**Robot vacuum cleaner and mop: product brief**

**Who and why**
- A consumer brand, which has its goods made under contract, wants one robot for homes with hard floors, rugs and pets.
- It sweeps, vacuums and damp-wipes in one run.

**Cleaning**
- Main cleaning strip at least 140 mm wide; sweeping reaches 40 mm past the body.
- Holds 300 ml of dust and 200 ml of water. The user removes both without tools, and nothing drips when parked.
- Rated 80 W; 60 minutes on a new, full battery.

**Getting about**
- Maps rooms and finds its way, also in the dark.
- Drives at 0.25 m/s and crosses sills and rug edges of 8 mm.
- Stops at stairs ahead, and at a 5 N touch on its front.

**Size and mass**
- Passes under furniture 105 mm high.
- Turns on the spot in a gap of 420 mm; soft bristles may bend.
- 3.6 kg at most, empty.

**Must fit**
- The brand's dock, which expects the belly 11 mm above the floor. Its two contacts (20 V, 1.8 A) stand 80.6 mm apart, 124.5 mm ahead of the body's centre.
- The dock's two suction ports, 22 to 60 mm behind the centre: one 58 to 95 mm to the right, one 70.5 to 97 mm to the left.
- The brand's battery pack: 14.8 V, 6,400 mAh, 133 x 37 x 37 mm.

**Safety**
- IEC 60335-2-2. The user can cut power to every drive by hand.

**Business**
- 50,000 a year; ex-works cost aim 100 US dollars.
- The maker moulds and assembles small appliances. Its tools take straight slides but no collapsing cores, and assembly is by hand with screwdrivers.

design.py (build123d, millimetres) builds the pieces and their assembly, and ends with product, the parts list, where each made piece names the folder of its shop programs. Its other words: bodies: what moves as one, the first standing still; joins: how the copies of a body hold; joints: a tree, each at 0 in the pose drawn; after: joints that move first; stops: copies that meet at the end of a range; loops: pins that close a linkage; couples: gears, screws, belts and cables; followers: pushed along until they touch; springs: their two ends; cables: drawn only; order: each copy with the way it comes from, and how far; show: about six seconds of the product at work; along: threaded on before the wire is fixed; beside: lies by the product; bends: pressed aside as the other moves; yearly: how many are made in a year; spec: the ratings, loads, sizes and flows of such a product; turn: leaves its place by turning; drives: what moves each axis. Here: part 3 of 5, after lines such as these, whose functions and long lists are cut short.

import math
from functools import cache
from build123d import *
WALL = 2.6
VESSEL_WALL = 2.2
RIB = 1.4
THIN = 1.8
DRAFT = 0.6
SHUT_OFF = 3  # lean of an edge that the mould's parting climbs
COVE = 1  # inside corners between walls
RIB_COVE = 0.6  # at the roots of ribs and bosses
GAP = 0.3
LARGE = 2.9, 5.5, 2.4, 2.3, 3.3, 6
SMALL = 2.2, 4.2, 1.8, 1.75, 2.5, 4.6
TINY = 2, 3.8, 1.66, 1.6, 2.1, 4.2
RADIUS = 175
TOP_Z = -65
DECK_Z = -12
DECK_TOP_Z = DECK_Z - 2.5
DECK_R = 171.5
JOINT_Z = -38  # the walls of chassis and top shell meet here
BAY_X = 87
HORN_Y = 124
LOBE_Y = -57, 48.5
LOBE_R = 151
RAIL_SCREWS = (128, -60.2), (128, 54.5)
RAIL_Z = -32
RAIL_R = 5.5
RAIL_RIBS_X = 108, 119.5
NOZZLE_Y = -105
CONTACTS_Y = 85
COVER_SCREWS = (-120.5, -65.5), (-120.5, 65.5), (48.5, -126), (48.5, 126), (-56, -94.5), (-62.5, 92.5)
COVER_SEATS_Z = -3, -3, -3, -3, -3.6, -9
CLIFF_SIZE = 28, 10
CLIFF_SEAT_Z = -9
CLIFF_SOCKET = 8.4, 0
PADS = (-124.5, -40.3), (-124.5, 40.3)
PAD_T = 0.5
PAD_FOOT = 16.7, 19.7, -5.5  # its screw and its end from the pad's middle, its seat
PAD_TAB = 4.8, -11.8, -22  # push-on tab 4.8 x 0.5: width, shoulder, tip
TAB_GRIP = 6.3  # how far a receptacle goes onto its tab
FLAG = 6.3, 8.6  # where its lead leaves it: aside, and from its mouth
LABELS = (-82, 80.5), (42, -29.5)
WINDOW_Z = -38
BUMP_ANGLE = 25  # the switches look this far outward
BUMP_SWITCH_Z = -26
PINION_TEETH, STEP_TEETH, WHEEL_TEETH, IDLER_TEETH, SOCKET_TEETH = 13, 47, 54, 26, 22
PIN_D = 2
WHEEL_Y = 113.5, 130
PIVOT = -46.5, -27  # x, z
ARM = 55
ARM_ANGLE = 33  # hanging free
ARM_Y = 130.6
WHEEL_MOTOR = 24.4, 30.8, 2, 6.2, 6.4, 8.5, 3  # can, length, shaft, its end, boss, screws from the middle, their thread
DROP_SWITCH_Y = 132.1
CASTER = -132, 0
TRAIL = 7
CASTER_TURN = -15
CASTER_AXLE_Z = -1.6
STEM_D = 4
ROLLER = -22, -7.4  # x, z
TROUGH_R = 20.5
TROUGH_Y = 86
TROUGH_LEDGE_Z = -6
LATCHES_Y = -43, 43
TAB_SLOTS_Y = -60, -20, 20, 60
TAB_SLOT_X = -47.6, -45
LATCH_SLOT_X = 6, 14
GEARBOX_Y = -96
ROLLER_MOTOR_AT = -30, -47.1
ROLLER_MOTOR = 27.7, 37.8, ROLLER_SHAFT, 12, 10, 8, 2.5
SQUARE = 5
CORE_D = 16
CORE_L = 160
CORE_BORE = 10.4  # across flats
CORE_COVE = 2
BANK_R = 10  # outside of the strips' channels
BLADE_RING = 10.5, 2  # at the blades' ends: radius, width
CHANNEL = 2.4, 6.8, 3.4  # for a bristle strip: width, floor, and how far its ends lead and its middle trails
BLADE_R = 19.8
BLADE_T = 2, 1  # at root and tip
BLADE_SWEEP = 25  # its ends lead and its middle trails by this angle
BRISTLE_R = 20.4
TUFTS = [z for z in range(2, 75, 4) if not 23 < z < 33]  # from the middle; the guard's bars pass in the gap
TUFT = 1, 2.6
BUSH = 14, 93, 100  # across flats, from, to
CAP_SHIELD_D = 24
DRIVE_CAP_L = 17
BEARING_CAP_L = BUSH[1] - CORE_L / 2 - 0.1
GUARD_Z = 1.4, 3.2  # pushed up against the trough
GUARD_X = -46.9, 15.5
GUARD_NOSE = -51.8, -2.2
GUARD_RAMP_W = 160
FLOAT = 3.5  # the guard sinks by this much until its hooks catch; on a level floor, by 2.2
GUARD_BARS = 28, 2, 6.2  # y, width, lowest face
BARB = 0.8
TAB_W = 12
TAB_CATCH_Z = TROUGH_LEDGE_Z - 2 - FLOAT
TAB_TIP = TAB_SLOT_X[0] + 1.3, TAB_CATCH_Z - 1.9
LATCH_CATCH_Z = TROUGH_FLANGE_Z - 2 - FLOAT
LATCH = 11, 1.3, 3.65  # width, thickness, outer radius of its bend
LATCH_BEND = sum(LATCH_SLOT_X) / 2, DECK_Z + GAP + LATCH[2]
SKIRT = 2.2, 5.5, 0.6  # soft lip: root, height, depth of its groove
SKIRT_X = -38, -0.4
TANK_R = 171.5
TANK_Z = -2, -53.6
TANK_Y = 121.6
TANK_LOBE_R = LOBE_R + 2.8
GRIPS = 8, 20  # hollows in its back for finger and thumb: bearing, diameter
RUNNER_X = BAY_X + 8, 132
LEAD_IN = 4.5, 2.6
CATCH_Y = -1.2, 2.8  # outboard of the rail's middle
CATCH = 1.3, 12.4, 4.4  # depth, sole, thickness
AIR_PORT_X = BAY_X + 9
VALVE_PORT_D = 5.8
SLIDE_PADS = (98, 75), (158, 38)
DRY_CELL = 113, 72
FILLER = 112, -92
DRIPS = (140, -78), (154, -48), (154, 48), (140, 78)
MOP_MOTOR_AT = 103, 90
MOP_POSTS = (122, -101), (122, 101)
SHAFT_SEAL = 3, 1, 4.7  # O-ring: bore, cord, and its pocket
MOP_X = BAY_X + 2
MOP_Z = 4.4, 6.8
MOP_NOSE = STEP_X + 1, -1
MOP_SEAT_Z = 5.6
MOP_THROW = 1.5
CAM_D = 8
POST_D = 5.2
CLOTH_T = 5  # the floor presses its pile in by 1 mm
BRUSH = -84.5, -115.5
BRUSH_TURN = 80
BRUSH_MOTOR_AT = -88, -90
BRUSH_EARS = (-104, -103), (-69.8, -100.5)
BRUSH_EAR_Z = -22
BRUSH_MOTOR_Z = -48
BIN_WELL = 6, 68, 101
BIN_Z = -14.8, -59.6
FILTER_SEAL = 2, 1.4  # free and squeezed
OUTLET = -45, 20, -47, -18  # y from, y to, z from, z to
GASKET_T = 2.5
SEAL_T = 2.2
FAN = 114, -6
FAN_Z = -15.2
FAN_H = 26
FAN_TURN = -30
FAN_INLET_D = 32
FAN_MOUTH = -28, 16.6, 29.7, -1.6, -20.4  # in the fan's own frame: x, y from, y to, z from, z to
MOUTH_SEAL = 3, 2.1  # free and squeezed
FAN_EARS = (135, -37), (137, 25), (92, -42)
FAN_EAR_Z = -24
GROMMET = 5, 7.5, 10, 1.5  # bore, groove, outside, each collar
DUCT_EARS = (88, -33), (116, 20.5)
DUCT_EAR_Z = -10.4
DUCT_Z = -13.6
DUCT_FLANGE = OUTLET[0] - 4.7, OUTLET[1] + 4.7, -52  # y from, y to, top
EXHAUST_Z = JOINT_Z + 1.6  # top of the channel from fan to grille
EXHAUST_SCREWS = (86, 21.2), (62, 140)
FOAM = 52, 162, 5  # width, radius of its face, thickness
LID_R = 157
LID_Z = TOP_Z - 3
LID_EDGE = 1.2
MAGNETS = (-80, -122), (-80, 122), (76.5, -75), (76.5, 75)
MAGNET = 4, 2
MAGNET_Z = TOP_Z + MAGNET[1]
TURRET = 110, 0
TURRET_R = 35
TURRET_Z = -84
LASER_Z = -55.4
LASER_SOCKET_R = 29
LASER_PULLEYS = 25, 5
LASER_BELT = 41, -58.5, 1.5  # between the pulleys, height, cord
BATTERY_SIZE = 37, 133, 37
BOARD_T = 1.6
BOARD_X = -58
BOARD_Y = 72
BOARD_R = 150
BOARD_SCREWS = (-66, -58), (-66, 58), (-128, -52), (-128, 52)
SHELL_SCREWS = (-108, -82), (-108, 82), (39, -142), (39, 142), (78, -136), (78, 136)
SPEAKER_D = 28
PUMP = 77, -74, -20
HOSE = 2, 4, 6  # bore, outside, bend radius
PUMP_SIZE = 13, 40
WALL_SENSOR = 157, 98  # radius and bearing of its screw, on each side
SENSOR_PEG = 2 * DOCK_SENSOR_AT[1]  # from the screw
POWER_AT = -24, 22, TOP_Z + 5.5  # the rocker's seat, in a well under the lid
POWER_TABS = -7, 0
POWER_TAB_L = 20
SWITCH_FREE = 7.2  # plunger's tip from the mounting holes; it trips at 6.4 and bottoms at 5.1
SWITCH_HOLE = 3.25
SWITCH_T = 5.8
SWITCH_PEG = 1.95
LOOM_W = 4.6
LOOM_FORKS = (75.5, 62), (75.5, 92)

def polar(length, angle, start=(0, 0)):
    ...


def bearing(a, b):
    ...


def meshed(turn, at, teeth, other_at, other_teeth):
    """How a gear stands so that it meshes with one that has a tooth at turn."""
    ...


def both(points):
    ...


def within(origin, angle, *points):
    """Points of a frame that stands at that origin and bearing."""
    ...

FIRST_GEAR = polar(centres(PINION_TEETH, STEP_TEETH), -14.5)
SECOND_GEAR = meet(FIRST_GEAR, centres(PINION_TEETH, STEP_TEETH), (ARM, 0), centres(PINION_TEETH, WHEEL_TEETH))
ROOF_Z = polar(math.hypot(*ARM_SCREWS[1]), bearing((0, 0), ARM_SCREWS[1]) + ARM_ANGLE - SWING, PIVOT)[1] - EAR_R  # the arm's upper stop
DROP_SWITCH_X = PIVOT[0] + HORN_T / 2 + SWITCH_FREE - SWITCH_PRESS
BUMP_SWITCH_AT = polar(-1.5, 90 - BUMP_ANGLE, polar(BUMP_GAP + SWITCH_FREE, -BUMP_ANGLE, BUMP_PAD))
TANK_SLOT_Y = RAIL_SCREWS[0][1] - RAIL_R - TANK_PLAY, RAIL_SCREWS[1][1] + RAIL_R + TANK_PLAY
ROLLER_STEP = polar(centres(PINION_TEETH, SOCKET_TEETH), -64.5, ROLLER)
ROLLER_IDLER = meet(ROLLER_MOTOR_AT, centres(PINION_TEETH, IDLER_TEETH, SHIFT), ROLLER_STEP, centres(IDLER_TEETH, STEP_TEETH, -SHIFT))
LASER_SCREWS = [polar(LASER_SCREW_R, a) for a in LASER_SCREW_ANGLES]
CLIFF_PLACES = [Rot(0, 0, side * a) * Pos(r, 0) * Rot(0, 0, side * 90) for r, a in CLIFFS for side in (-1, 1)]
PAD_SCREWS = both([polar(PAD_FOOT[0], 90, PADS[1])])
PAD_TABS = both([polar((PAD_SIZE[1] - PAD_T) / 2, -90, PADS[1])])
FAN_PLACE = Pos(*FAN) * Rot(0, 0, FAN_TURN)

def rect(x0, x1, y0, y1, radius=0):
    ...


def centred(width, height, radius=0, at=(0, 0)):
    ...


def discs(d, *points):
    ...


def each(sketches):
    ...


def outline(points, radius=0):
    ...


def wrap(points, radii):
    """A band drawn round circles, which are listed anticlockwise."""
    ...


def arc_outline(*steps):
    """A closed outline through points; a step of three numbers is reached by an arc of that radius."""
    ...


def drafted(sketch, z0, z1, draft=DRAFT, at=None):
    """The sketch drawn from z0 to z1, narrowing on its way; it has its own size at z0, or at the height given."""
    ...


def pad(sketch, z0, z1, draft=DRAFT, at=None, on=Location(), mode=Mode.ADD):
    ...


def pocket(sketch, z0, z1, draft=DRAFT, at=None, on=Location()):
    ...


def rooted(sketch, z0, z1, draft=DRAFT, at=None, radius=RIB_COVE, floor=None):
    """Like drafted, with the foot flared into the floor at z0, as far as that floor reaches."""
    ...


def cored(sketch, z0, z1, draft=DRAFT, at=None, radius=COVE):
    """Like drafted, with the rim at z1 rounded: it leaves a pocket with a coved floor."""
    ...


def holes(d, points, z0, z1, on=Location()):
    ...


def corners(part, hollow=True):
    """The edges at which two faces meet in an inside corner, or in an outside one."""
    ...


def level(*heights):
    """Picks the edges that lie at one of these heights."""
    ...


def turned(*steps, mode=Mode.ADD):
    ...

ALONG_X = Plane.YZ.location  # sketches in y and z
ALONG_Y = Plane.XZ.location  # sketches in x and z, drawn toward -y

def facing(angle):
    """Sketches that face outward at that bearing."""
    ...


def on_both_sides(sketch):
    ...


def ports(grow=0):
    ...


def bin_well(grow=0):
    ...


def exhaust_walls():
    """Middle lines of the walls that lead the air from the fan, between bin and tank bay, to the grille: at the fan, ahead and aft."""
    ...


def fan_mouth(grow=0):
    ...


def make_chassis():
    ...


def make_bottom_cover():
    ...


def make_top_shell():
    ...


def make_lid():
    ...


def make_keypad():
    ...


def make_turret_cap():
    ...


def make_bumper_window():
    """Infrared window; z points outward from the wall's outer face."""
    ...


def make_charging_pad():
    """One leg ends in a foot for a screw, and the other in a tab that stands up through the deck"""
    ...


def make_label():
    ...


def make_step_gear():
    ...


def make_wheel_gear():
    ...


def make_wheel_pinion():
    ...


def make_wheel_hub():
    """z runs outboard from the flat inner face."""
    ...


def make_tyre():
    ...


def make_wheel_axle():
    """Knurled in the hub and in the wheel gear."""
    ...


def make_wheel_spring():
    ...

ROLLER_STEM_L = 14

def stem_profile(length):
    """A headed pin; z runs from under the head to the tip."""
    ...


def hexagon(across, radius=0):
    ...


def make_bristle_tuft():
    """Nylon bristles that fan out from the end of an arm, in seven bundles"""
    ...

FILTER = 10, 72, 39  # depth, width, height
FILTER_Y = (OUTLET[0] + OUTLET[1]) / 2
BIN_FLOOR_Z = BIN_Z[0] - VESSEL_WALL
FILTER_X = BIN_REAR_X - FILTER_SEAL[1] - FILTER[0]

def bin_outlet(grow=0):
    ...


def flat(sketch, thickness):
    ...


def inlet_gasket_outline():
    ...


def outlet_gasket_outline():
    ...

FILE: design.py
def flap_outline(port):
    return ports(-0.6).faces()[port]


def filter_seal_outline():
    return centred(*FILTER[1:]) - centred(FILTER[1] - 6, FILTER[2] - 5.6)


def fan_seal_outline():
    return discs(FAN_INLET_D + 12) - discs(FAN_INLET_D)


def battery_pad_outline():
    return centred(26, 90, 3)


def exhaust_foam_outline():
    return centred(FOAM[0], DECK_TOP_Z - EXHAUST_Z, 1)


def mouth_seal_outline():
    return fan_mouth(3) - fan_mouth()


def make_inlet_gasket():
    return flat(inlet_gasket_outline(), GASKET_T)


def make_outlet_gasket():
    return flat(outlet_gasket_outline(), GASKET_T)


def make_right_flap():
    """Glued along its front edge: the robot's fan draws it shut, and the dock's bends it open."""
    return flat(flap_outline(0), 0.5)


def make_left_flap():
    return flat(flap_outline(1), 0.5)

def make_filter_seal():
    return flat(filter_seal_outline(), FILTER_SEAL[0])


def make_filter():
    """Pleated cartridge in a frame; x runs through it."""
    depth, width, height = FILTER
    pleats = [(1 + (depth - 3) * (k % 2), 2 - width / 2 + k * (width - 4) / 24) for k in range(25)]
    with BuildPart() as cartridge:
        pad(centred(width, height) - centred(width - 6, height - 5.6), 0, depth, 0, on=ALONG_X)
        pad(outline(pleats + [(x + 1, y) for x, y in pleats[::-1]]), 2 - height / 2, height / 2 - 2, 0)
    return cartridge.part


def make_fan_seal():
    return flat(fan_seal_outline(), SEAL_T)


def make_battery_pad():
    return flat(battery_pad_outline(), 4)


def make_exhaust_foam():
    return flat(exhaust_foam_outline(), FOAM[2])


def make_mouth_seal():
    return flat(mouth_seal_outline(), MOUTH_SEAL[0])


def make_exhaust_cover():
    """Closes the exhaust channel; two ribs stiffen it between bin and tank bay, and forks on its back hold the looms."""
    fan, front, aft = exhaust_walls()
    near, far, lobe_side = BIN_WELL[1] + 2, BAY_X - 1.85, LOBE_Y[1] - 1.55
    with BuildSketch() as plan:
        add(outline([*fan, (near, BIN_WELL[2] - 3), *front, *aft[::-1], (BAY_X, HORN_Y - 3), (BAY_X, LOBE_Y[1])]))
        offset(amount=THIN / 2, kind=Kind.INTERSECTION)
        add([discs(6.4, EXHAUST_SCREWS[0])])
        add([bin_well(2.1), rect(far, 200, lobe_side, HORN_Y - 0.3), rect(BAY_X - 3.3, 200, HORN_Y - 2.4, HORN_Y - 0.3)], mode=Mode.SUBTRACT)
        add(discs(2 * DECK_R - 0.8), mode=Mode.INTERSECT)
    with BuildPart() as cover:
        pad(plan.sketch, EXHAUST_Z, JOINT_Z, 0)
        pad(rect(near + 0.1, near + 1.3, fan[-1][1] + 2, BIN_WELL[2] - 3) + rect(far - 1.2, far, lobe_side, HORN_Y - 3), EXHAUST_Z, EXHAUST_Z + 5)
        pocket(rect(BAY_X - 5.15, BAY_X, CONTACTS_Y - 8.65, CONTACTS_Y + 8.65), EXHAUST_Z + 6, JOINT_Z, 0)  # the mop contacts fill this
        pad(each(centred(LOOM_W + 2 * RIB, 3, 0, at) - centred(LOOM_W, 3, 0, at) for at in LOOM_FORKS), JOINT_Z, JOINT_Z - 7)
        holes(10.2, SHELL_SCREWS[-1:], EXHAUST_Z, JOINT_Z)
        holes(SMALL[4], EXHAUST_SCREWS, EXHAUST_Z, JOINT_Z)
    return cover.part


DUCT_X = BIN_WELL[1], 80


def duct_channel(grow=0):
    return rect(DUCT_X[0] + 6, FAN[0], FAN[1] - 21 - grow, FAN[1] + 21 + grow) + discs(42 + 2 * grow, FAN)


def duct_hood(grow=0):
    return rect(DUCT_X[0] + 1.6 - grow, DUCT_X[1] - 1.6 + grow, OUTLET[0] - 0.5 - grow, OUTLET[1] + 0.5 + grow)


def duct_ears():
    return each(wrap([ear, (ear[0], FAN[1] + math.copysign(14, ear[1]))], [3.6] * 2) for ear in DUCT_EARS)


def make_fan_duct():
    """Leads the air from the bin's outlet gasket along the belly, on which its rim is bedded, to the eye of the fan."""
    top = DUCT_FLANGE[2]
    with BuildPart() as room:
        pad(duct_channel(), -2, DUCT_Z + 1.6)
        pad(duct_hood(), -2, top + 1.6, at=BIN_Z[0])
        fillet(corners(room, hollow=False) - room.edges().filter_by(level(-2)), 0.8)
    with BuildPart() as duct:
        pad(duct_channel(1.6), -2, DUCT_Z)
        pad(duct_hood(1.6) + rect(DUCT_X[0], DUCT_X[0] + 2.2, *DUCT_FLANGE[:2]), -2, top, at=BIN_Z[0])
        fillet(corners(duct).filter_by(lambda edge: edge.center().X > DUCT_X[1] - 1), 0.8)
        pad(duct_ears(), DUCT_EAR_Z, DUCT_EAR_Z - 2, 0)
        add(room.part, mode=Mode.SUBTRACT)
        pocket(bin_outlet(), DUCT_X[0] - 1, DUCT_X[0] + 3, 0, on=ALONG_X)
        holes(FAN_INLET_D, [FAN], DUCT_Z, DUCT_Z + 2)
        holes(LARGE[4], DUCT_EARS, DUCT_EAR_Z, DUCT_EAR_Z - 2)
    return duct.part


NOZZLE_BORE = (1.8, -4), (1.85, 1), (2.2, 9)


def make_nozzle():
    """Bellows that seals on the tank's air port; z runs aft from the bay's front wall."""
    folds = [point for z in (0.3, 2.6, 4.9) for point in ((6.5, z + 0.1), (6.5, z + 1.1), (5, z + 1.5), (5, z + 2))]
    with BuildPart() as nozzle:
        turned(NOZZLE_BORE[0], (5, -3.9), (5, -2.6), (3, -2.5), (3, 0.25), *folds[:-1], (4, 6.5), (3.6, 8.95), *NOZZLE_BORE[:0:-1])
    return nozzle.part


# Bought parts
def pan_screw(d, head, height, length, point):
    with BuildPart() as screw:
        turned((0, -length), (d / 2 - point, -length), (d / 2, -length + 1.5 * point), (d / 2, 0), (head / 2, 0), (head / 2, height / 2), (head / 3, height), (0, height))
        pocket(centred(head * 0.55, head * 0.12) + centred(head * 0.12, head * 0.55), height, height * 0.35, 0)
    return screw.part


def tapping_screw(size, length):
    return pan_screw(*size[:3], length, size[0] * 0.38)


def dowel(length, d=PIN_D):
    with BuildPart() as pin:
        pad(discs(d), 0, length, 0)
        chamfer(pin.edges().filter_by(GeomType.CIRCLE), 0.2)
    return pin.part


def make_bearing_inner():
    return flat(discs(5.6) - discs(4), 4)


def make_bearing_outer():
    with BuildPart() as ring:
        turned((3.7, 0), (4.5, 0), (4.5, 4), (3.7, 4), (3.7, 3.7), (2.85, 3.7), (2.85, 0.3), (3.7, 0.3))
    return ring.part


def motor_can(motor, boss_height):
    """The front face is z = 0 and the shaft points to +z."""
    can, length, shaft, _, boss, screws, thread = motor
    add(cored(discs(can), 5.5 - length, 0, 0))
    pad(discs(can - 1), 5.5 - length, -length, 0)
    pad(discs(boss), 0, boss_height, 0)
    holes(thread, [(-screws, 0), (screws, 0)], 0, -4)
    holes(shaft + 0.04, [(0, 0)], 2, -length - 3)


def make_wheel_motor():
    can, length = WHEEL_MOTOR[:2]
    with BuildPart() as motor:
        pad(centred(2.4, 19), -length, -length - 1.5, 0)  # terminals
        pad(discs(can - 1), -length - 1.5, -length - 2.7, 0)  # encoder board, with Hall sensors and socket
        pad(centred(3, 4, 0, (-9, 0)) + centred(3.4, 10, 0, (8.7, 0)), -length - 2.7, -length - 6.4, 0)
        motor_can(WHEEL_MOTOR, 1.7)
    return motor.part


def make_wheel_motor_shaft():
    length, shaft, end = WHEEL_MOTOR[1:4]
    with BuildPart() as rotor:
        pad(discs(shaft), end, -length - 6.2, 0)
        pad(discs(13), -length - 3.2, -length - 6.2, 0)  # eight-pole encoder magnet
    return rotor.part


def make_roller_motor():
    length, boss = ROLLER_MOTOR[1], ROLLER_MOTOR[4]
    with BuildPart() as motor:
        pad(discs(boss), -length, -length - 2.5, 0)  # rear bearing
        pad(each(centred(0.4, 2.8, 0, (x, 0)) for x in (-9, 9)), -length, -length - 5, 0)  # terminals
        motor_can(ROLLER_MOTOR, 2)
    return motor.part


def make_roller_motor_shaft():
    with BuildPart() as rotor:
        pad(discs(ROLLER_MOTOR[2]), ROLLER_MOTOR[3], -ROLLER_MOTOR[1], 0)
    return rotor.part


def make_brush_motor():
    """Gearmotor of the side brush, with its motor upright beside the output."""
    with BuildPart() as unit:
        pad(wrap([BRUSH, BRUSH_MOTOR_AT], [13.5, 13]), DECK_TOP_Z - 0.2, BRUSH_EAR_Z - 5, 0)
        pad(wrap(BRUSH_EARS, [3.5] * 2), BRUSH_EAR_Z, BRUSH_EAR_Z - 2, 0)
        pad(discs(24.4, BRUSH_MOTOR_AT), BRUSH_EAR_Z - 5, BRUSH_MOTOR_Z, 0)
        pad(discs(12, BRUSH), DECK_TOP_Z - 0.2, -9, 0)
        holes(7.1, [BRUSH], -9, -22)
        holes(LARGE[4], BRUSH_EARS, BRUSH_EAR_Z, BRUSH_EAR_Z - 2)
    return unit.part


def make_brush_shaft():
    with BuildPart() as shaft:
        pad(discs(7), -22, -6, 0)
        pad(centred(SQUARE, SQUARE, 0.5), -6, 1.4, 0)
        holes(3, [(0, 0)], 1.4, -6)
    return shaft.part


def scroll(grow=0):
    """The fan's volute, about its axis, with the outlet toward -x."""
    x, y0, y1 = FAN_MOUTH[:3]
    return discs(61 + 2 * grow, (1, 1)) + rect(x - 5 * (grow < 0), 0, y0 - 1.6 - grow, y1 + 1.6 + grow)


def make_fan_housing():
    """About the fan's axis; the eye is at z = 0 and the motor board on the far side."""
    ears = within((0, 0), -FAN_TURN, *[(x - FAN[0], y - FAN[1]) for x, y in FAN_EARS])
    with BuildPart() as fan:
        pad(scroll(), 0, -FAN_H + 4, 0)
        pad(each(wrap([ear, (ear[0] * 0.7, ear[1] * 0.7)], [5.4] * 2) for ear in ears), FAN_EAR_Z - FAN_Z, FAN_EAR_Z - FAN_Z - 2, 0)
        pad(fan_mouth(3), FAN_MOUTH[0], FAN_MOUTH[0] + 1.2, 0, on=ALONG_X)  # flange
        pocket(scroll(-1.6), -1.6, -FAN_H + 5.6, 0)
        pad(discs(46), -FAN_H + 4, -FAN_H + 1.2, 0)
        pad(centred(30, 26, 3), -FAN_H + 1.2, -FAN_H, 0)
        pad(discs(20), -FAN_H + 5.6, -13, 0)  # stator
        holes(FAN_INLET_D, [(0, 0)], 0, -1.6)
        holes(3.05, [(0, 0)], -13, -FAN_H + 3)
        holes(GROMMET[1], ears, 0, -FAN_H)
    return fan.part


def make_grommet():
    """Its groove begins at z = 0."""
    bore, groove, outside, collar = GROMMET
    with BuildPart() as grommet:
        pad(discs(outside), -collar, 2 + collar, 0)
        fillet(grommet.edges().filter_by(GeomType.CIRCLE), 0.7)
        pocket(discs(outside + 1) - discs(groove), 0, 2, 0)
        holes(bore, [(0, 0)], -collar, 2 + collar)
    return grommet.part


def make_impeller():
    with BuildPart() as impeller:
        pad(discs(52), -11.4, -12.6, 0)
        pad(discs(52) - discs(FAN_INLET_D), -2, -3, 0)
        pad(each(Rot(0, 0, a) * Pos(13, 0) * Rot(0, 0, 50) * rect(0, 15, -0.5, 0.5) for a in range(0, 360, 40)), -3, -11.4, 0)
        pad(discs(3), -8, -FAN_H + 3, 0)
    return impeller.part


LASER_MOTOR = 0, -LASER_BELT[0]


def make_laser_base():
    """About the head's axis, with the belt motor on its right."""
    with BuildPart() as base:
        pad(discs(62) + discs(27, LASER_MOTOR) + [wrap([ear, (0, 0)], [4, 9]) for ear in LASER_SCREWS], LASER_Z, LASER_Z + 2, 0)
        pad(discs(52), LASER_Z + 2, LASER_Z + 9, 0)
        pad(rect(-4, 4, 0, LASER_SOCKET_R), LASER_Z + 2, LASER_Z + 7, 0)  # socket
        pad(discs(24.4, LASER_MOTOR), LASER_Z + 2, LASER_Z + 13, 0)
        pad(discs(25), LASER_Z, LASER_Z - 7, 0)  # bearing and power coil
        holes(2.04, [LASER_MOTOR], LASER_Z, LASER_Z + 6)
        holes(SMALL[4], LASER_SCREWS, LASER_Z, LASER_Z + 2)
    return base.part


def pulley_rim(radius):
    _, z, cord = LASER_BELT
    rim, root, half = radius + 0.4, radius - cord / 2, cord / 2 + 0.1
    return (rim, z + 2), (rim, z + half), (root, z + half), (root, z - half), (rim, z - half), (rim, z - 2)


def make_laser_head():
    top, bore, seat = TURRET_Z + 4, 12.55, LASER_Z - 7.05
    with BuildPart() as head:
        turned((bore, LASER_BELT[1] + 2), *pulley_rim(LASER_PULLEYS[0]), (29, LASER_BELT[1] - 2), (29, top + 1), (28, top), (0, top), (0, seat), (bore, seat))
        holes(7, [(-11, -72)], 20, 30, on=facing(180))  # laser
        holes(9, [(10, -72)], 20, 30, on=facing(180))  # lens
    return head.part


def make_laser_pulley():
    with BuildPart() as pulley:
        turned((0, LASER_Z + 6), (1, LASER_Z + 6), (1, LASER_BELT[1] + 2), *pulley_rim(LASER_PULLEYS[1]), (0, LASER_BELT[1] - 2))
    return pulley.part


def make_laser_belt():
    with BuildPart() as belt:
        path = wrap([(0, 0), LASER_MOTOR], LASER_PULLEYS).face().outer_wire()
        sweep(Plane(path @ 0, z_dir=path % 0) * discs(LASER_BELT[2]), path)
    return belt.part


def make_switch_case():
    """Subminiature microswitch: it lies on z = 0, with its plunger toward +y."""
    with BuildPart() as case:
        pad(rect(-6.4, 6.4, -1.5, 5, 0.4), 0, SWITCH_T, 0)
        pad(each(rect(x - 0.25, x + 0.25, -5, -1.5) for x in (-5.08, 0, 5.08)), 2.3, 3.5, 0)
        holes(TINY[4], [(-SWITCH_HOLE, 0), (SWITCH_HOLE, 0)], 0, SWITCH_T)
        holes(1.7, [(-1.5, SWITCH_T / 2)], -1.6, -5, on=ALONG_Y)
    return case.part


def make_switch_plunger():
    with BuildPart() as plunger:
        pad(discs(1.6, (-1.5, SWITCH_T / 2)), -3.8, -SWITCH_FREE, 0, on=ALONG_Y)
    return plunger.part


def make_cliff_sensor():
    """Infrared emitter and receiver behind a clear face, with a socket that snaps through the deck."""
    length, width = CLIFF_SIZE
    with BuildPart() as sensor:
        pad(centred(length - 2, width + 2.4, 1), DECK_Z, CLIFF_SEAT_Z, 0)
        pad(centred(length - 0.4, width - 0.4, 2.4), CLIFF_SEAT_Z - 1, -6.2, 0)
        pad(centred(8, 4, 0, CLIFF_SOCKET), DECK_Z, DECK_TOP_Z - 3, 0)
        clips = outline([(-4, DECK_TOP_Z - 2.8), (4, DECK_TOP_Z - 2.8), (4.7, DECK_TOP_Z - 0.1), (-4.7, DECK_TOP_Z - 0.1)])
        pad(clips, -1, 1, 0, on=Pos(*CLIFF_SOCKET) * ALONG_Y)
        pocket(each(centred(11, width - 2.6, 1.5, (x, 0)) for x in (-6.4, 6.4)), -6.2, -7.4, 0)
        with Locations((-6.4, 0, -8.6), (6.4, 0, -8.6)):
            Sphere(2.8)
    return sensor.part


def make_infrared_sensor():
    """Infrared distance sensor that looks to +x, with an ear for its screw at the origin and one for a peg."""
    with BuildPart() as sensor:
        pad(discs(6) + discs(4.4, (0, SENSOR_PEG)) + rect(0, 4, SENSOR_PEG, 0), 1, -1, 0)
        pad(rect(0, 6, -24, -4, 1), 3, -3, 0)
        holes(SMALL[4], [(0, 0)], 1, -1)
        holes(SWITCH_PEG + 0.1, [(0, SENSOR_PEG)], 1, -1)
        holes(4.5, [(-9.5, 0), (-18.5, 0)], 5, 6, on=ALONG_X)
    return sensor.part


def make_battery():
    """Eight 18650 cells, four in series, in a sleeve with their protection board; their lead leaves at the left end."""
    width, length, height = BATTERY_SIZE
    with BuildPart() as pack:
        cells = discs(width / 2, *[(x * width / 4, z * height / 4) for x in (-1, 1) for z in (-1, 1)])
        pad(cells + centred(width - 3, height - 3, 8), -length / 2, length / 2, 0, on=ALONG_Y)
    return pack.part


def make_battery_socket():
    """Snaps into the roof of the niche, on which z = 0 lies."""
    with BuildPart() as socket:
        pad(centred(13, 7), -7, 8, 0)
        pad(centred(15, 9), -1.5, 0, 0)
        pad(outline([(-7.2, 2.1), (7.2, 2.1), (6.5, 6), (-6.5, 6)]), -1.5, 1.5, 0, on=ALONG_Y)  # spring clips
        pocket(centred(11, 5), 8, 0.5, 0)
    return socket.part


def make_battery_plug():
    with BuildPart() as plug:
        pad(centred(11.03, 5.03), 0.5, 8, 0)
        pad(centred(12.6, 6.6, 0.8), 8, 13, 0)
    return plug.part


def make_receptacle():
    """Flag receptacle for a tab 4.8 x 0.5, which enters along z; the lead leaves toward +x."""
    with BuildPart() as flag:
        pad(centred(5.6, 1.8, 0.6), 0, 8, 0)
        pad(discs(2.6, (0, FLAG[1])), -2.8, FLAG[0], 0, on=ALONG_X)
        pocket(centred(PAD_TAB[0], PAD_T - 0.03), 0, TAB_GRIP + 0.5, 0)
    return flag.part


def make_speaker():
    with BuildPart() as speaker:
        turned((0, -1.6), (11, -0.6), (12, -0.6), (12, 0), (SPEAKER_D / 2, 0), (SPEAKER_D / 2, -1.1), (11, -3.1), (6.75, -3.1), (6.75, -5), (0, -5))
    return speaker.part


def make_pump():
    """Diaphragm air pump, which draws from the inside of the body; z runs to its outlet."""
    d, length = PUMP_SIZE
    with BuildPart() as pump:
        pad(discs(d), -length / 2, length / 2, 0)
        pad(discs(3), length / 2, length / 2 + 5, 0)
        pad(each(centred(0.4, 1.5, 0, (x, 0)) for x in (-2, 2)), -length / 2, -length / 2 - 2, 0)  # terminals
        holes(1.5, [(0, 0)], length / 2, length / 2 + 5)
    return pump.part


def make_air_hose():
    """Stretched over the pump's outlet, and pushed into the nozzle."""
    bore, outside, bend = HOSE
    x, y, z = PUMP[0], PUMP[1] - PUMP_SIZE[1] / 2, PUMP[2]
    with BuildPart() as hose:
        with BuildLine() as path:
            FilletPolyline((x, y - 1, z), (x, NOZZLE_Y, z), (x, NOZZLE_Y, JOINT_Z), (BAY_X, NOZZLE_Y, JOINT_Z), radius=bend)
        sweep(Plane(path.line @ 0, z_dir=path.line % 0) * (discs(outside) - discs(bore)), path.line)
        pad(discs(outside + 0.5, (x, z)), 1 - y, 5 - y, 0, on=ALONG_Y)
        holes(2.9, [(x, z)], 1 - y, 5 - y, on=ALONG_Y)
    return hose.part


def make_mop_contacts():
    """Two sprung pins in a block; z runs aft from the bay's front wall."""
    with BuildPart() as block:
        pad(centred(13.9, 4.9), -2.8, 0.4, 0)
        pad(centred(17, 8), -2.8, -5, 0)
        pad(centred(17, 8), 0.4, 1, 0)
        pad(discs(2, (-4, 0), (4, 0)), 1, 3, 0)
    return block.part


def make_power_switch():
    """Rocker switch; z points outward from its seat."""
    with BuildPart() as switch:
        pad(centred(18.9, 12.7), 0, -12.5, 0)
        pad(centred(21, 15, 1), 0, 2, 0)
        pad(outline([(-7.6, 2), (7.6, 2), (7.2, 4.9), (0, 2.4), (-7.6, 2.4)]), -5.5, 5.5, 0, on=ALONG_Y)
        pad(each(centred(PAD_T, PAD_TAB[0], 0, (x, 0)) for x in POWER_TABS), -12.5, -POWER_TAB_L, 0)
        pad(outline([(-9.4, -8), (9.4, -8), (10.15, -2.35), (-10.15, -2.35)]), -2.9, 2.9, 0, on=ALONG_Y)  # spring clips
    return switch.part


def board_outline():
    return discs(2 * BOARD_R) & rect(-RADIUS, BOARD_X, -BOARD_Y, BOARD_Y, 3)


def make_main_board():
    """Bare board, parts side up; it is fitted turned over about x."""
    return flat(board_outline() - discs(2.7, *BOARD_SCREWS), BOARD_T)


# Roller, about z, with its square end at +z; its rows are chevrons, which sweep the dirt toward the inlet
ROWS = Rot(0, 0, 0), Rot(0, 0, 180)
ROW_L = CORE_L / 2 - BLADE_RING[1]


def lead(z):
    """How far a bristle strip lies off the roller's middle plane."""
    return CHANNEL[2] * (2 * abs(z) / ROW_L - 1)


def chevron(width, length):
    """A bristle strip's track, in x and z."""
    return outline([(lead(z) + side * width / 2, side * z) for side in (-1, 1) for z in (-length, 0, length)])


def make_roller_core(grow=0):
    width, floor, _ = CHANNEL
    with BuildPart() as banks:
        pad(chevron(width + 2 * RIB, ROW_L), 0, -BANK_R - grow, at=-BANK_R, on=ALONG_Y)
        pad(discs(2 * (BANK_R + grow)), -CORE_L / 2, CORE_L / 2, 0, mode=Mode.INTERSECT)
    with BuildPart() as core:
        pad(discs(CORE_D + 2 * grow), -CORE_L / 2, CORE_L / 2, 0)
        for row, end in zip(ROWS, (-1, 1)):
            add(row * banks.part)
            pocket(chevron(width, ROW_L - RIB), -BANK_R - 1, -floor, at=-floor, on=row * ALONG_Y)
        for end in (-1, 1):
            add(cored(hexagon(CORE_BORE, CORE_COVE), end * CORE_L / 2, end, 0.5, radius=RIB_COVE), mode=Mode.SUBTRACT)
    return core.part


def make_roller_blade():
    """Two twisted blades and the rings that join them, moulded over the core in one shot."""
    (root, tip), (bar, width, _), land = BLADE_T, GUARD_BARS, CORE_D / 2 + 0.6
    section = outline([(CORE_D / 2 - 1, -root / 2), (BLADE_R, -tip / 2), (BLADE_R, tip / 2), (CORE_D / 2 - 1, root / 2)])
    half = Solid.extrude_linear_with_rotation((Rot(0, 0, BLADE_SWEEP) * section).face(), (0, 0, 0), (0, 0, ROW_L), -2 * BLADE_SWEEP)
    with BuildPart() as blades:
        pad(discs(2 * BLADE_RING[0]) & centred(2 * BLADE_RING[0] * math.cos(math.radians(BLADE_SWEEP)), 30), ROW_L, CORE_L / 2, 0)
        add([row * half for row in ROWS])
        pocket(discs(2 * BRISTLE_R + 2), bar - width, bar + width, 0)  # the guard's bars pass here
        pad(each(row * outline([(6, -4.9), (land - 0.1, -4.9), (land, 0), (land - 0.1, 4.9), (6, 4.9)]) for row in ROWS), 0, ROW_L, 0)
        holes(CORE_D, [(0, 0)], 0, CORE_L / 2)
        mirror(about=Plane.XY)
    return blades.part


def tuft_angle(z):
    return math.degrees(math.acos(lead(z) / BANK_R))


def make_bristle_strip():
    """Bent at its middle, and laid into the core's channel."""
    (width, floor, _), back = CHANNEL, BANK_R
    with BuildPart() as strip:
        pad(chevron(width - 0.1, ROW_L - RIB - 0.3), -floor, -back, 0, on=ALONG_Y)
        add([solid for z in TUFTS for at in (-z, z) for solid in drafted(Rot(0, 0, tuft_angle(z)) * rect(back - 0.8, BRISTLE_R, -TUFT[0] / 2, TUFT[0] / 2), at - TUFT[1] / 2, at + TUFT[1] / 2, 0)])
    return strip.part


def roller_cap():
    """Spigot, hair shield and neck, which both ends have; z runs outward from the core's end."""
    pad(hexagon(CORE_BORE - 0.12, CORE_COVE), 0, -3, 0)
    pad(discs(CAP_SHIELD_D), 0, 2, 0)
    pad(discs(9), 2, 11)


def make_drive_cap():
    with BuildPart() as cap:
        roller_cap()
        pad(centred(SQUARE, SQUARE, 0.6), 11, DRIVE_CAP_L)
        pocket(discs(5.6), -3, 9.2, 1)
        pocket(discs(2.2), 9.2, DRIVE_CAP_L - 2, 1)
    return cap.part


def make_bearing_cap():
    with BuildPart() as cap:
        roller_cap()
        pad(discs(7), 11, BEARING_CAP_L, 0)
        holes(STEM_D - 0.05, [(0, 0)], -3, BEARING_CAP_L)
        pocket(discs(5.2), -3, 6.4, 1)
    return cap.part


def make_roller_stem():
    """Knurled in the bearing cap; the bush turns under its head."""
    with BuildPart() as stem:
        turned(*stem_profile(ROLLER_STEM_L))
    return stem.part


def make_roller_bush():
    length = BUSH[2] - BUSH[1]
    with BuildPart() as bush:
        pad(hexagon(BUSH[0]), 0, length)
        pocket(hexagon(BUSH[0] - 3) - discs(STEM_D + 3.2), 0, length - 3.2)
        holes(STEM_D + 0.2, [(0, 0)], 0, length)
        holes(7.6, [(0, 0)], length, length - 1.4)
    return bush.part


def guard_window():
    return rect(ROLLER[0] - 18.5, ROLLER[0] + 18.5, -TROUGH_Y + 2, TROUGH_Y - 2, 3)


def across_guard(section, places, width, z0, z1, at=None):
    """A section in x and z, as wide as that at each place; it narrows from z0 to z1."""
    with BuildPart() as row:
        pad(section, -TROUGH_Y, TROUGH_Y, 0, on=ALONG_Y)
        pad(each(rect(-70, 30, y - width / 2, y + width / 2) for y in places), z0, z1, SHUT_OFF, at, mode=Mode.INTERSECT)
    return row.part


def skirt_outline():
    (front, rear), root, side = SKIRT_X, SKIRT[0], TROUGH_Y + 1
    return (rect(-60, rear, -side, side, root + 2) - rect(-70, rear - root, root - side, side - root, 2)) & rect(front, 20, -side - 1, side + 1)


def latch_section():
    """A U whose rear leg bears the barb and ends in a thumb tab; 5 N free it, and at 6.5 N the tab meets the plate."""
    (_, thick, radius), (x, z), face = LATCH, LATCH_BEND, GUARD_Z[1]
    bore, tip = radius - thick, LATCH_SLOT_X[1] + BARB - 0.1
    outside = (x - radius - 0.1, face), (x - radius, z), (x, z - radius, -radius), (x + radius, z, -radius)
    barb = (tip, LATCH_CATCH_Z - 0.3), (tip, LATCH_CATCH_Z), (x + radius, LATCH_CATCH_Z), (x + radius - 0.1, face)
    inside = (x + bore + 0.12, face), (x + bore, z), (x, z - bore, bore), (x - bore, z, bore), (x - bore - 0.12, face)
    return arc_outline(*outside, *barb, *inside)


def under_bars():
    """The room that the guard's bars leave to the roller's core."""
    side = (ROLLER[0] + 18.5, GUARD_Z[0]), (ROLLER[0] + BANK_R, ROLLER[1] + BANK_R + 0.8)
    return outline([*side, *[(2 * ROLLER[0] - x, z) for x, z in side[::-1]]])


def tab_notches():
    """In the guard's nose; they leave the tabs their barbs."""
    front, rear, under = GUARD_NOSE[0] - 2, TAB_SLOT_X[0] + 0.1, GUARD_Z[0]
    section = outline([(front - 1, under), (front, TAB_CATCH_Z), (rear, TAB_CATCH_Z), (rear + 0.14, under)])
    return across_guard(section, TAB_SLOTS_Y, TAB_W, under, TAB_CATCH_Z, at=TROUGH_LEDGE_Z)


def make_roller_guard():
    """Its tabs hook under the trough's front ledge and its latches under the rear flange, with play to float."""
    (under, face), (front, rear), (nose, _), (bar, bar_w, low) = GUARD_Z, GUARD_X, TAB_SLOT_X, GUARD_BARS
    x, axis_z = ROLLER
    ramp = outline([GUARD_NOSE, (GUARD_NOSE[0] + 3, GUARD_NOSE[1]), (front + 4.4, under), (front + 4.4, face), (front + 4, face), (GUARD_NOSE[0], GUARD_NOSE[1] + 0.3)])
    hook = outline([(nose - BARB, 0), (nose - BARB, TAB_CATCH_Z - 0.6), (nose + 0.3, TAB_TIP[1]), TAB_TIP, (nose + 1.5, 0)])
    arch = outline([(x - 21, under), (x + 19, under), (x + 19, face), (x + 14, low), (x - 15, low), (x - 21, face)]) - under_bars()
    with BuildPart() as guard:
        pad(rect(front + 1.8, rear, -90, 104, 2), under, face, 0)
        pocket(outline([(front - 1, under - 1.3), (front + 4, face), (front - 1, face)]), -105, 91, 0, on=ALONG_Y)
        add(across_guard(ramp, [0], GUARD_RAMP_W, face, GUARD_NOSE[1]))  # rides up on rugs and sills
        pocket(guard_window() + each(rect(LATCH_BEND[0] - LATCH[2] + LATCH[1] - 0.12, 20, y - 9, y + 9) for y in LATCHES_Y), under, face, 0)
        pad(rect(front, front + RIB, -78, 78), 0, TROUGH_LEDGE_Z)
        # end walls close the trough, and take the floor's drag to it
        pad(on_both_sides(rect(x - TROUGH_R + 0.3, x + TROUGH_R - 0.3, TROUGH_Y - 2, TROUGH_Y - 0.4)), under, TROUGH_LEDGE_Z - FLOAT)
        pocket(centred(11, 2 * TROUGH_Y, 0, (x, 0)), TROUGH_LEDGE_Z - FLOAT, axis_z + 5.5, at=axis_z)
        add(across_guard(hook, TAB_SLOTS_Y, TAB_W, 0, TAB_TIP[1], at=TROUGH_LEDGE_Z))
        add(tab_notches(), mode=Mode.SUBTRACT)
        add(across_guard(latch_section(), LATCHES_Y, LATCH[0], face, DECK_Z, at=0))
        add(across_guard(arch, (-bar, bar), bar_w, under, low, at=face))  # keep cords and fringes out
        pocket(skirt_outline(), face, face - SKIRT[2], 0)
    return guard.part


def make_guard_lip():
    """Soft skirt behind the roller and beside it, on which the guard slides over the floor."""
    (_, height, depth), face = SKIRT, GUARD_Z[1]
    with BuildPart() as lip:
        pad(skirt_outline(), face - depth, face, 0)
        pad(skirt_outline(), face, face + height, 7)
    return lip.part


# Water tank and mop
TANK_FLOOR_Z = TANK_Z[0] - VESSEL_WALL
TANK_COVER_Z = TANK_Z[1] - THIN
WELD_RIDGE = 0.7, 0.4, 35  # foot, height, lean of its flanks


def tank_outline(sink=0):
    angle, grip = GRIPS
    with BuildSketch() as sketch:
        Circle(TANK_R - sink)
        add(rect(BAY_X + 1.6 + sink, 200, sink - TANK_Y, TANK_Y - sink), mode=Mode.INTERSECT)
        add(discs(2 * (TANK_LOBE_R + sink)) & rect(0, 200, TANK_SLOT_Y[0] - sink, TANK_SLOT_Y[1] + sink), mode=Mode.SUBTRACT)
        fillet([v for v in sketch.vertices() if v.X < AIR_PORT_X or abs(v.Y) > TANK_Y - 5], 4.5 - sink)
        fillet([v for v in sketch.vertices() if v.X > RUNNER_X[1]], 4.5 + sink)
        add(rect(BAY_X - 10, AIR_PORT_X + sink, NOZZLE_Y - 8 - sink, NOZZLE_Y + 8 + sink, 1.5 + sink), mode=Mode.SUBTRACT)  # room for the nozzle
        add(discs(grip + 2 * sink, *both([polar(TANK_R + 0.5, angle)])), mode=Mode.SUBTRACT)
    return sketch.sketch


def along_rails(x0, x1, near, far):
    """A strip along each rail, from near to far outboard of its middle."""
    return each(rect(x0, x1, y + side * near, y + side * far) for side, (_, y) in zip((-1, 1), RAIL_SCREWS))


def runners(sink=0):
    return along_rails(RUNNER_X[0] + sink + 2 * (sink > 0), RUNNER_X[1] - sink, RAIL_R - 0.7 + sink, RAIL_R + 5)


def over_catches():
    """The room between each catch and the tank's rim; its leaning side is the runner's face"""
    return drafted(along_rails(BAY_X + 3, LOBE_R - 5, CATCH_Y[0] - 0.5, RAIL_R - 1.5), TANK_Z[1], RAIL_Z + 1.5, SHUT_OFF, at=JOINT_Z)


def tank_catches():
    """Fingers whose long soles bridge the rails' rear pockets, and drop only into the front ones; a pull of about 25 N lets them go."""
    (depth, sole, thick), rib, under = CATCH, RAIL_RIBS_X[0], RAIL_Z + GAP
    heel, toe = (rib - 0.9, RAIL_Z - depth), (rib - 0.9 - sole, RAIL_Z - 1.5 * depth)  # level while the finger is bent
    tip = polar(5, 145, toe)
    reach = discs(2 * TANK_LOBE_R + 1.6)
    with BuildPart() as roots:
        add(over_catches())
        pad(discs(2 * TANK_LOBE_R + 1.6) - discs(2 * TANK_LOBE_R - 2.4), RAIL_Z + 1.5, TANK_Z[1], 0.5, mode=Mode.INTERSECT)
    with BuildPart() as catches:
        pad(outline([(LOBE_R, under), (rib + 0.2, under), heel, toe, tip, (tip[0], RAIL_Z + 2), (rib, RAIL_Z + 2), (rib + 12, under + thick), (LOBE_R, under + thick)]), -HORN_Y, HORN_Y, 0, on=ALONG_Y)
        pad(along_rails(BAY_X, LOBE_R, *CATCH_Y) & reach, JOINT_Z, 0, 0, mode=Mode.INTERSECT)
        add(roots.part)
    return catches.part


def dry_cell(grow=0):
    return rect(0, DRY_CELL[0] + grow, DRY_CELL[1] - grow, MOP_POSTS[1][1] + 4 + grow)


def tank_ports():
    return discs(VALVE_PORT_D, (NOZZLE_Y, JOINT_Z)) + centred(14, 5, 0, (CONTACTS_Y, JOINT_Z))


def at_recess(point):
    """Where the dry cell, the nozzle's recess and the grips meet the tank's wall."""
    return point.X > LOBE_R + 10 or point.X < BAY_X + 5 and (DRY_CELL[1] - 4 < point.Y < MOP_POSTS[1][1] + 8 or abs(point.Y - NOZZLE_Y) < 15)

def make_tank():
    (length, rise), front = LEAD_IN, RUNNER_X[0]
    with BuildPart() as room:
        pad(tank_outline(VESSEL_WALL), TANK_Z[1], TANK_FLOOR_Z, at=TANK_Z[0])
        pocket(dry_cell(VESSEL_WALL), TANK_FLOOR_Z, TANK_Z[1], 0.5, at=TANK_Z[1] + 20)
        fillet(corners(room, hollow=False).filter_by(lambda edge: level(TANK_FLOOR_Z)(edge) or at_recess(edge.center()) and not level(TANK_Z[1])(edge)), COVE)
        pad(runners(VESSEL_WALL), TANK_Z[1], JOINT_Z - VESSEL_WALL, at=JOINT_Z)
    with BuildPart() as cell:
        pad(tank_outline(VESSEL_WALL), TANK_Z[1], TANK_FLOOR_Z, at=TANK_Z[0])
        pad(dry_cell(), TANK_Z[1], TANK_FLOOR_Z, 0.5, at=TANK_Z[1] + 20, mode=Mode.INTERSECT)
        fillet(cell.edges() - cell.edges().filter_by(level(TANK_Z[1])), COVE)
    with BuildPart() as tank:
        pad(along_rails(*RUNNER_X, 0, RAIL_R + 5), TANK_Z[1], JOINT_Z - 0.1, at=JOINT_Z)  # the tank hangs on the rails by these runners
        add(over_catches(), mode=Mode.SUBTRACT)
        pocket(outline([(front - length, JOINT_Z - 2 * rise), (front + length, JOINT_Z), (front - length, JOINT_Z)]), -HORN_Y, HORN_Y, 0, on=ALONG_Y)
        pad(tank_outline(), TANK_Z[1], TANK_Z[0], at=TANK_Z[0])
        add(tank_catches())
        add([room.part, cell.part], mode=Mode.SUBTRACT)
        add(rooted(discs(4, *both(SLIDE_PADS)), TANK_Z[0], MOP_Z[0] - 0.1))
        pad(centred(15.2, 13.2, 1, MOP_MOTOR_AT) - centred(12.1, 10.1, 0, MOP_MOTOR_AT), TANK_FLOOR_Z, TANK_FLOOR_Z - 3, 0)
        add(rooted(discs(8, *MOP_POSTS), TANK_Z[0], MOP_Z[0] - 0.1, radius=COVE))
        pad(discs(POST_D, *MOP_POSTS), MOP_Z[0] - 0.1, MOP_SEAT_Z + 0.25, 0)
        holes(LARGE[3], MOP_POSTS, MOP_SEAT_Z + 0.25, TANK_Z[0] - 0.4)
        # gland of the mop motor's shaft
        pad(discs(8, MOP_MOTOR_AT), TANK_Z[0], TANK_Z[0] + 1.2, 0)
        holes(SHAFT_SEAL[2], [MOP_MOTOR_AT], TANK_Z[0], TANK_FLOOR_Z)
        holes(SHAFT_SEAL[0] + GAP, [MOP_MOTOR_AT], TANK_Z[0], 0)
        holes(VALVE_PORT_D, DRIPS, TANK_Z[0], TANK_FLOOR_Z)
        pocket(tank_ports(), BAY_X, AIR_PORT_X + 3, 0, on=ALONG_X)
    return tank.part


def weld_tongue():
    """Runs unbroken round the water's room and round the dry cell; it locates the cover, and keeps the weld's flash out of both."""
    water = [tank_outline(VESSEL_WALL - 0.45 + sink) + runners(VESSEL_WALL - 0.05 + sink) - dry_cell(VESSEL_WALL - 0.1 + sink) for sink in (0, 1.2)]
    cell = [tank_outline(VESSEL_WALL - 0.45 + sink) & dry_cell(0.1 - sink) for sink in (0, 1.2)]
    with BuildSketch() as tongue:
        add([water[0], cell[0]])
        fillet(tongue.vertices().filter_by(lambda corner: at_recess(corner) or cell[0].face().is_inside(corner)), COVE)
        add([water[1], cell[1]], mode=Mode.SUBTRACT)
    return tongue.sketch


def energy_director():
    """A ridge over the middle of the tank's rim and of the dry cell's walls; it melts away in the ultrasonic weld"""
    (foot, height, lean), middle = WELD_RIDGE, VESSEL_WALL / 2
    outer, inner = (tank_outline(middle - 0.5 + sink) + runners(middle - 0.1 + sink) for sink in (-foot / 2, foot / 2))
    with BuildPart() as ridge:
        pad(outer, TANK_Z[1], TANK_Z[1] + height, lean)
        pocket(inner - dry_cell(middle + foot / 2), TANK_Z[1], TANK_Z[1] + height, -lean)
        pocket(inner & dry_cell(middle - foot / 2), TANK_Z[1], TANK_Z[1] + height, -lean)
    return ridge.part


def make_tank_cover():
    with BuildPart() as cover:
        pad(tank_outline(-0.5) + runners(), TANK_Z[1], TANK_Z[1] - 0.5, 0)
        pad(tank_outline(-0.5), TANK_Z[1] - 0.5, TANK_COVER_Z, 55)  # leads the tank in under the shell
        pad(along_rails(RUNNER_X[0] + 2, RUNNER_X[1], RAIL_R - 0.7, RAIL_R + 8), TANK_Z[1] - 0.5, TANK_COVER_Z, 55)
        pad(weld_tongue(), TANK_Z[1], TANK_Z[1] + 1.6, 0)
        add(energy_director())
        nail = polar(11, 0, FILLER)  # a hollow from which the plug is lifted
        pad(discs(23.6, FILLER) + discs(12.6, nail), TANK_Z[1], TANK_Z[1] + THIN, 0)
        pocket(discs(20, FILLER) + discs(9, nail), TANK_COVER_Z, TANK_Z[1], 0)
        holes(14, [FILLER], TANK_COVER_Z, TANK_Z[1] + THIN)
        pad(discs(8, MOP_MOTOR_AT), TANK_Z[1], TANK_FLOOR_Z - 24.2, 1.5)  # holds the motor in its nest
        pocket(discs(4.8, MOP_MOTOR_AT), TANK_COVER_Z, TANK_FLOOR_Z - 26, 1.5)
    return cover.part


def make_tank_plug():
    with BuildPart() as plug:
        turned((0, 0), (9.8, 0), (9.8, THIN - 0.1), (7.25, THIN - 0.1), (7.25, 3.55), (7.5, 3.8), (7.5, 4.2), (6.6, 6), (5.4, 6), (5.2, THIN - 0.1), (0, THIN - 0.1))
    return plug.part


def mop_outline():
    with BuildSketch() as sketch:
        add(discs(2 * TANK_R - 6) & rect(MOP_X, 200, 4 - HORN_Y, HORN_Y - 4))
        fillet(sketch.vertices(), 8)
    return sketch.sketch


def make_mop_plate():
    """Drawn in the middle of its stroke."""
    play, (x, z) = 0.25, MOP_NOSE
    ramp = outline([(MOP_X, MOP_Z[1]), (x, z + 0.9), (x, z), (x + 3, z), (MOP_X + 0.4, MOP_Z[0]), (MOP_X + 0.4, MOP_Z[1])])
    with BuildPart() as plate:
        pad(ramp, 12 - HORN_Y, HORN_Y - 12, 0, on=ALONG_Y)  # lifts the mop over sills
        pocket(rect(x - 1, MOP_X, LOBE_Y[0] - 4, LOBE_Y[1] + 4), z, MOP_Z[0] - 2, 2)  # clears the lobe
        pad(mop_outline(), *MOP_Z, 0)
        guides = each(wrap([(x, y - MOP_THROW - 0.5), (x, y + MOP_THROW + 0.5)], [(POST_D + play) / 2] * 2) for x, y in MOP_POSTS)
        yoke = wrap([polar(MOP_THROW + 0.5, a, MOP_MOTOR_AT) for a in (0, 180)], [(CAM_D + play) / 2] * 2)
        pocket(guides + yoke + discs(9, *DRIPS), *MOP_Z, 0)
        pocket(each(centred(9, 12, 4, at) for at in MOP_POSTS), MOP_Z[1], MOP_SEAT_Z, 0)
    return plate.part


def cloth_outline():
    return mop_outline() - each(centred(9, 12, 4, at) for at in MOP_POSTS)


def make_mop_cloth():
    return flat(cloth_outline(), CLOTH_T)


def d_shaft(d):
    return discs(d) - rect(-2, 2, d / 2 - 0.5, 2)


def make_mop_cam():
    """Slides on the motor's flatted shaft; its flange keeps it between tank and mop plate."""
    flange = MOP_Z[0] - 0.2
    with BuildPart() as cam:
        pad(discs(6), flange - 1.2, TANK_Z[0] + 1.4)
        pad(discs(CAM_D + 3, (MOP_THROW, 0)), flange - 1.2, flange, 0)
        pad(discs(CAM_D, (MOP_THROW, 0)), flange, MOP_Z[1] - 0.3, 0)
        pocket(d_shaft(3.06), TANK_Z[0], MOP_Z[1], 0)
    return cam.part


def make_mop_motor():
    """N20 gearmotor; its face is z = 0."""
    with BuildPart() as motor:
        pad(centred(12, 10), 0, -9, 0)
        pad(discs(12) & centred(12, 10), -9, -24, 0)
        pad(discs(4), 0, 0.8, 0)
        pad(each(centred(0.3, 1.5, 0, (x, 0)) for x in (-4.5, 4.5)), -24, -27, 0)  # terminals
        holes(3.04, [(0, 0)], 0.8, -8)
    return motor.part


def make_mop_motor_shaft():
    with BuildPart() as shaft:
        pad(discs(3), -8, 3, 0)
        pad(d_shaft(3), 3, 10, 0)
    return shaft.part


def make_shaft_seal():
    bore, cord, _ = SHAFT_SEAL
    with BuildPart() as ring:
        Torus((bore + cord) / 2, cord / 2)
    return ring.part


def make_duckbill():
    """One lets the pump's air in; four let water out only while that presses on it. z runs with the flow, from the wall's face."""
    neck = VALVE_PORT_D / 2 + 0.2
    with BuildPart() as valve:
        turned((1.5, -0.8), (4.5, -0.8), (4.5, 0), (neck, 0), (neck, VESSEL_WALL + 0.05), (neck + 0.4, VESSEL_WALL + 0.1), (2.4, 4), (2.4, 9), (0, 9), (0, 8), (1.5, 4))
        pad(outline([(-5, -1), (5, -1), (2.9, 4), (0.5, 9), (-0.5, 9), (-2.9, 4)]), -5, 5, 0, on=ALONG_Y, mode=Mode.INTERSECT)
    return valve.part


def make_tank_contacts():
    """Two plated pads in a block; z runs aft from the tank's front wall."""
    with BuildPart() as block:
        pad(centred(13.9, 4.9), 0.5, VESSEL_WALL + 0.1, 0)
        pad(centred(17, 8), VESSEL_WALL + 0.1, VESSEL_WALL + 1.6, 0)
    return block.part


TILT = bearing((LID_EDGE - LID_R, TURRET_Z), (TURRET[0] - TURRET_R, LID_Z))
ROBOT = Pos(LID_EDGE - LID_R, 0, 0) * Rot(0, -TILT, 0) * Pos(LID_R - LID_EDGE, 0, -LID_Z)
OVER = Rot(180, 0, 0)

BESIDE = Rot(0, 0, 42)
TANK = BESIDE * Pos(225, 0, WELD_RIDGE[1] - TANK_COVER_Z)
TANK_COVER = TANK * Pos(0, 0, -WELD_RIDGE[1])  # drawn standing on its energy director; the weld sinks it onto the rim
GUARD_LIE = bearing(TAB_TIP, LATCH_BEND) - math.degrees(math.asin(LATCH[2] / math.dist(TAB_TIP, LATCH_BEND)))
GUARD = BESIDE * Pos(462, 0, 0) * Rot(0, GUARD_LIE, 0) * Pos(-TAB_TIP[0], 0, -TAB_TIP[1])
ROLLER_FEET = within((0, 0), tuft_angle(TUFTS[-1]), (BRISTLE_R, -TUFT[0] / 2)) + within((0, 0), BLADE_SWEEP, (BLADE_R, BLADE_T[1] / 2))
ROLLER_LIE = bearing(*ROLLER_FEET)
ROLLER_HEIGHT = within((0, 0), -ROLLER_LIE, ROLLER_FEET[1])[0][1]
BRUSH_ROLLER = BESIDE * Pos(425, 0, ROLLER_HEIGHT) * ALONG_Y * Rot(0, 0, 180 - ROLLER_LIE)

SIDES = {"Right": -1, "Left": 1}
FIRST_TURN = meshed(0, (0, 0), PINION_TEETH, FIRST_GEAR, STEP_TEETH)
SECOND_TURN = meshed(FIRST_TURN, FIRST_GEAR, PINION_TEETH, SECOND_GEAR, STEP_TEETH)
WHEEL_TURN = meshed(SECOND_TURN, SECOND_GEAR, PINION_TEETH, (ARM, 0), WHEEL_TEETH)
IDLER_TURN = meshed(0, ROLLER_MOTOR_AT, PINION_TEETH, ROLLER_IDLER, IDLER_TEETH)
STEP_TURN = meshed(IDLER_TURN, ROLLER_IDLER, IDLER_TEETH, ROLLER_STEP, STEP_TEETH)
SOCKET_TURN = meshed(STEP_TURN, ROLLER_STEP, PINION_TEETH, ROLLER, SOCKET_TEETH)


def on(x=0, y=0, z=0):
    return ROBOT * Pos(x, y, z)


def on_arm(side, point=(0, 0), w=0, turn=0):
    arm = on(PIVOT[0], side * ARM_Y, PIVOT[1]) * Rot(0, -ARM_ANGLE, 0) * Rot(-90 * side, 0, 0)
    return arm * Pos(point[0], -side * point[1], w) * Rot(0, 0, -side * turn)


def on_wheel(side):
    return on_arm(side, (ARM, 0), WHEEL_Y[0] - ARM_Y)


def on_gearbox(point=(0, 0), w=0, turn=0):
    return on(y=GEARBOX_Y) * ALONG_Y * Pos(*point, w) * Rot(0, 0, turn)


def on_switch(side, x, y, z, outward=0):
    """A microswitch on its peg and screw, with the plunger forward and outboard."""
    return on(x, side * y, z - (SWITCH_T if side < 0 else 0)) * Rot(0, 0, -side * outward) * Plane((0, 0, 0), x_dir=(0, -side, 0), z_dir=(0, 0, -side)).location


def on_drop_switch(side):
    return on_switch(side, DROP_SWITCH_X, DROP_SWITCH_Y, ROOF_Z - THIN)


def on_bump_switch(side):
    return on_switch(side, *BUMP_SWITCH_AT, BUMP_SWITCH_Z, BUMP_ANGLE)


def on_wall_sensor(side):
    return ROBOT * Rot(0, 0, side * WALL_SENSOR[1]) * Pos(WALL_SENSOR[0], 0, WINDOW_Z) * Rot(90 + 90 * side, 0, 0)


def on_wall(angle, radius, z):
    return ROBOT * facing(angle) * Pos(0, z, radius)


CASTER_FORK = on(*CASTER) * Rot(0, 0, CASTER_TURN)
CASTER_AXLE = CASTER_FORK * Pos(0, -TRAIL, CASTER_AXLE_Z) * ALONG_X
SIDE_BRUSH = on(*BRUSH) * Rot(0, 0, BRUSH_TURN)
FILTER_BACK = on(FILTER_X + FILTER[0], FILTER_Y, BIN_FLOOR_Z) * Rot(0, -DRAFT, 0) * Pos(0, 0, -FILTER[2] / 2)
BLOWER = on(z=FAN_Z) * FAN_PLACE
PAD_FLAGS = [Pos(*point, PAD_TAB[2] + TAB_GRIP) * Rot(0, 180, 0) for point in PAD_TABS]
POWER_FLAGS = [Pos(*POWER_AT) * Pos(x, 0, POWER_TAB_L - TAB_GRIP) * Rot(0, 0, -90) for x in POWER_TABS]
MOP_MOTOR = TANK * Pos(*MOP_MOTOR_AT, TANK_FLOOR_Z)

if __name__ == "__main__":
    step_gear, wheel_gear, pinion = make_step_gear(), make_wheel_gear(), make_wheel_pinion()
    hub, tyre, axle, wheel_spring = make_wheel_hub(), make_tyre(), make_wheel_axle(), make_wheel_spring()
    wheel_motor, wheel_motor_shaft = make_wheel_motor(), make_wheel_motor_shaft()
    inner_ring, outer_ring, switch_screw = make_bearing_inner(), make_bearing_outer(), tapping_screw(TINY, 10)
    switch_case, plunger, cliff_sensor = make_switch_case(), make_switch_plunger(), make_cliff_sensor()
    window, charging_pad, label, tuft = make_bumper_window(), make_charging_pad(), make_label(), make_bristle_tuft()
    bristle_strip, infrared_sensor, duckbill = make_bristle_strip(), make_infrared_sensor(), make_duckbill()
    long_screw, screw, short_screw = (tapping_screw(LARGE, length) for length in (13, 9.5, 6.5))
    small_screw, short_small_screw = (tapping_screw(SMALL, length) for length in (9.5, 6.5))
    motor_screw, roller_motor_screw = pan_screw(3, 5.6, 2.4, 5, 0.3), pan_screw(2.5, 5, 2.1, 5, 0.3)
    long_pin, gear_pin, short_pin = (dowel(length) for length in (16, 14, 12))
    magnet, washer = dowel(MAGNET[1], MAGNET[0]), flat(discs(7) - discs(3.2), 0.5)
    grommet, receptacle = make_grommet(), make_receptacle()
    sides = SIDES.values()

    assembly = Compound(children=[
        ROBOT * make_chassis(),  # Chassis-1
        ROBOT * make_bottom_cover(),  # Bottom cover-1
        ROBOT * make_top_shell(),  # Top shell-1
        ROBOT * make_lid(),  # Lid-1
        ROBOT * make_keypad(),  # Keypad-1
        on(*TURRET) * make_turret_cap(),  # Turret cap-1
        *[on(*point, MAGNET_Z) * magnet for point in MAGNETS],  # Shell magnet
        *[on(*point, TOP_Z) * magnet for point in MAGNETS],  # Lid magnet
        *[on(*point, seat) * screw for point, seat in zip(COVER_SCREWS, COVER_SEATS_Z)],  # Cover screw
        *[on(*point, JOINT_Z + WALL) * long_screw for point in SHELL_SCREWS + RAIL_SCREWS],  # Shell screw
        *[on(*point) * Rot(0, 0, turn) * charging_pad for point, turn in zip(PADS, (180, 0))],  # Charging pad
        *[on(*point, PAD_FOOT[2] + PAD_T) * short_small_screw for point in PAD_SCREWS],  # Pad screw
        *[ROBOT * place * receptacle for place in PAD_FLAGS + POWER_FLAGS],  # Receptacle
        *[on(*point) * label for point in LABELS],  # Label
        *[ROBOT * place * cliff_sensor for place in CLIFF_PLACES],  # Cliff sensor
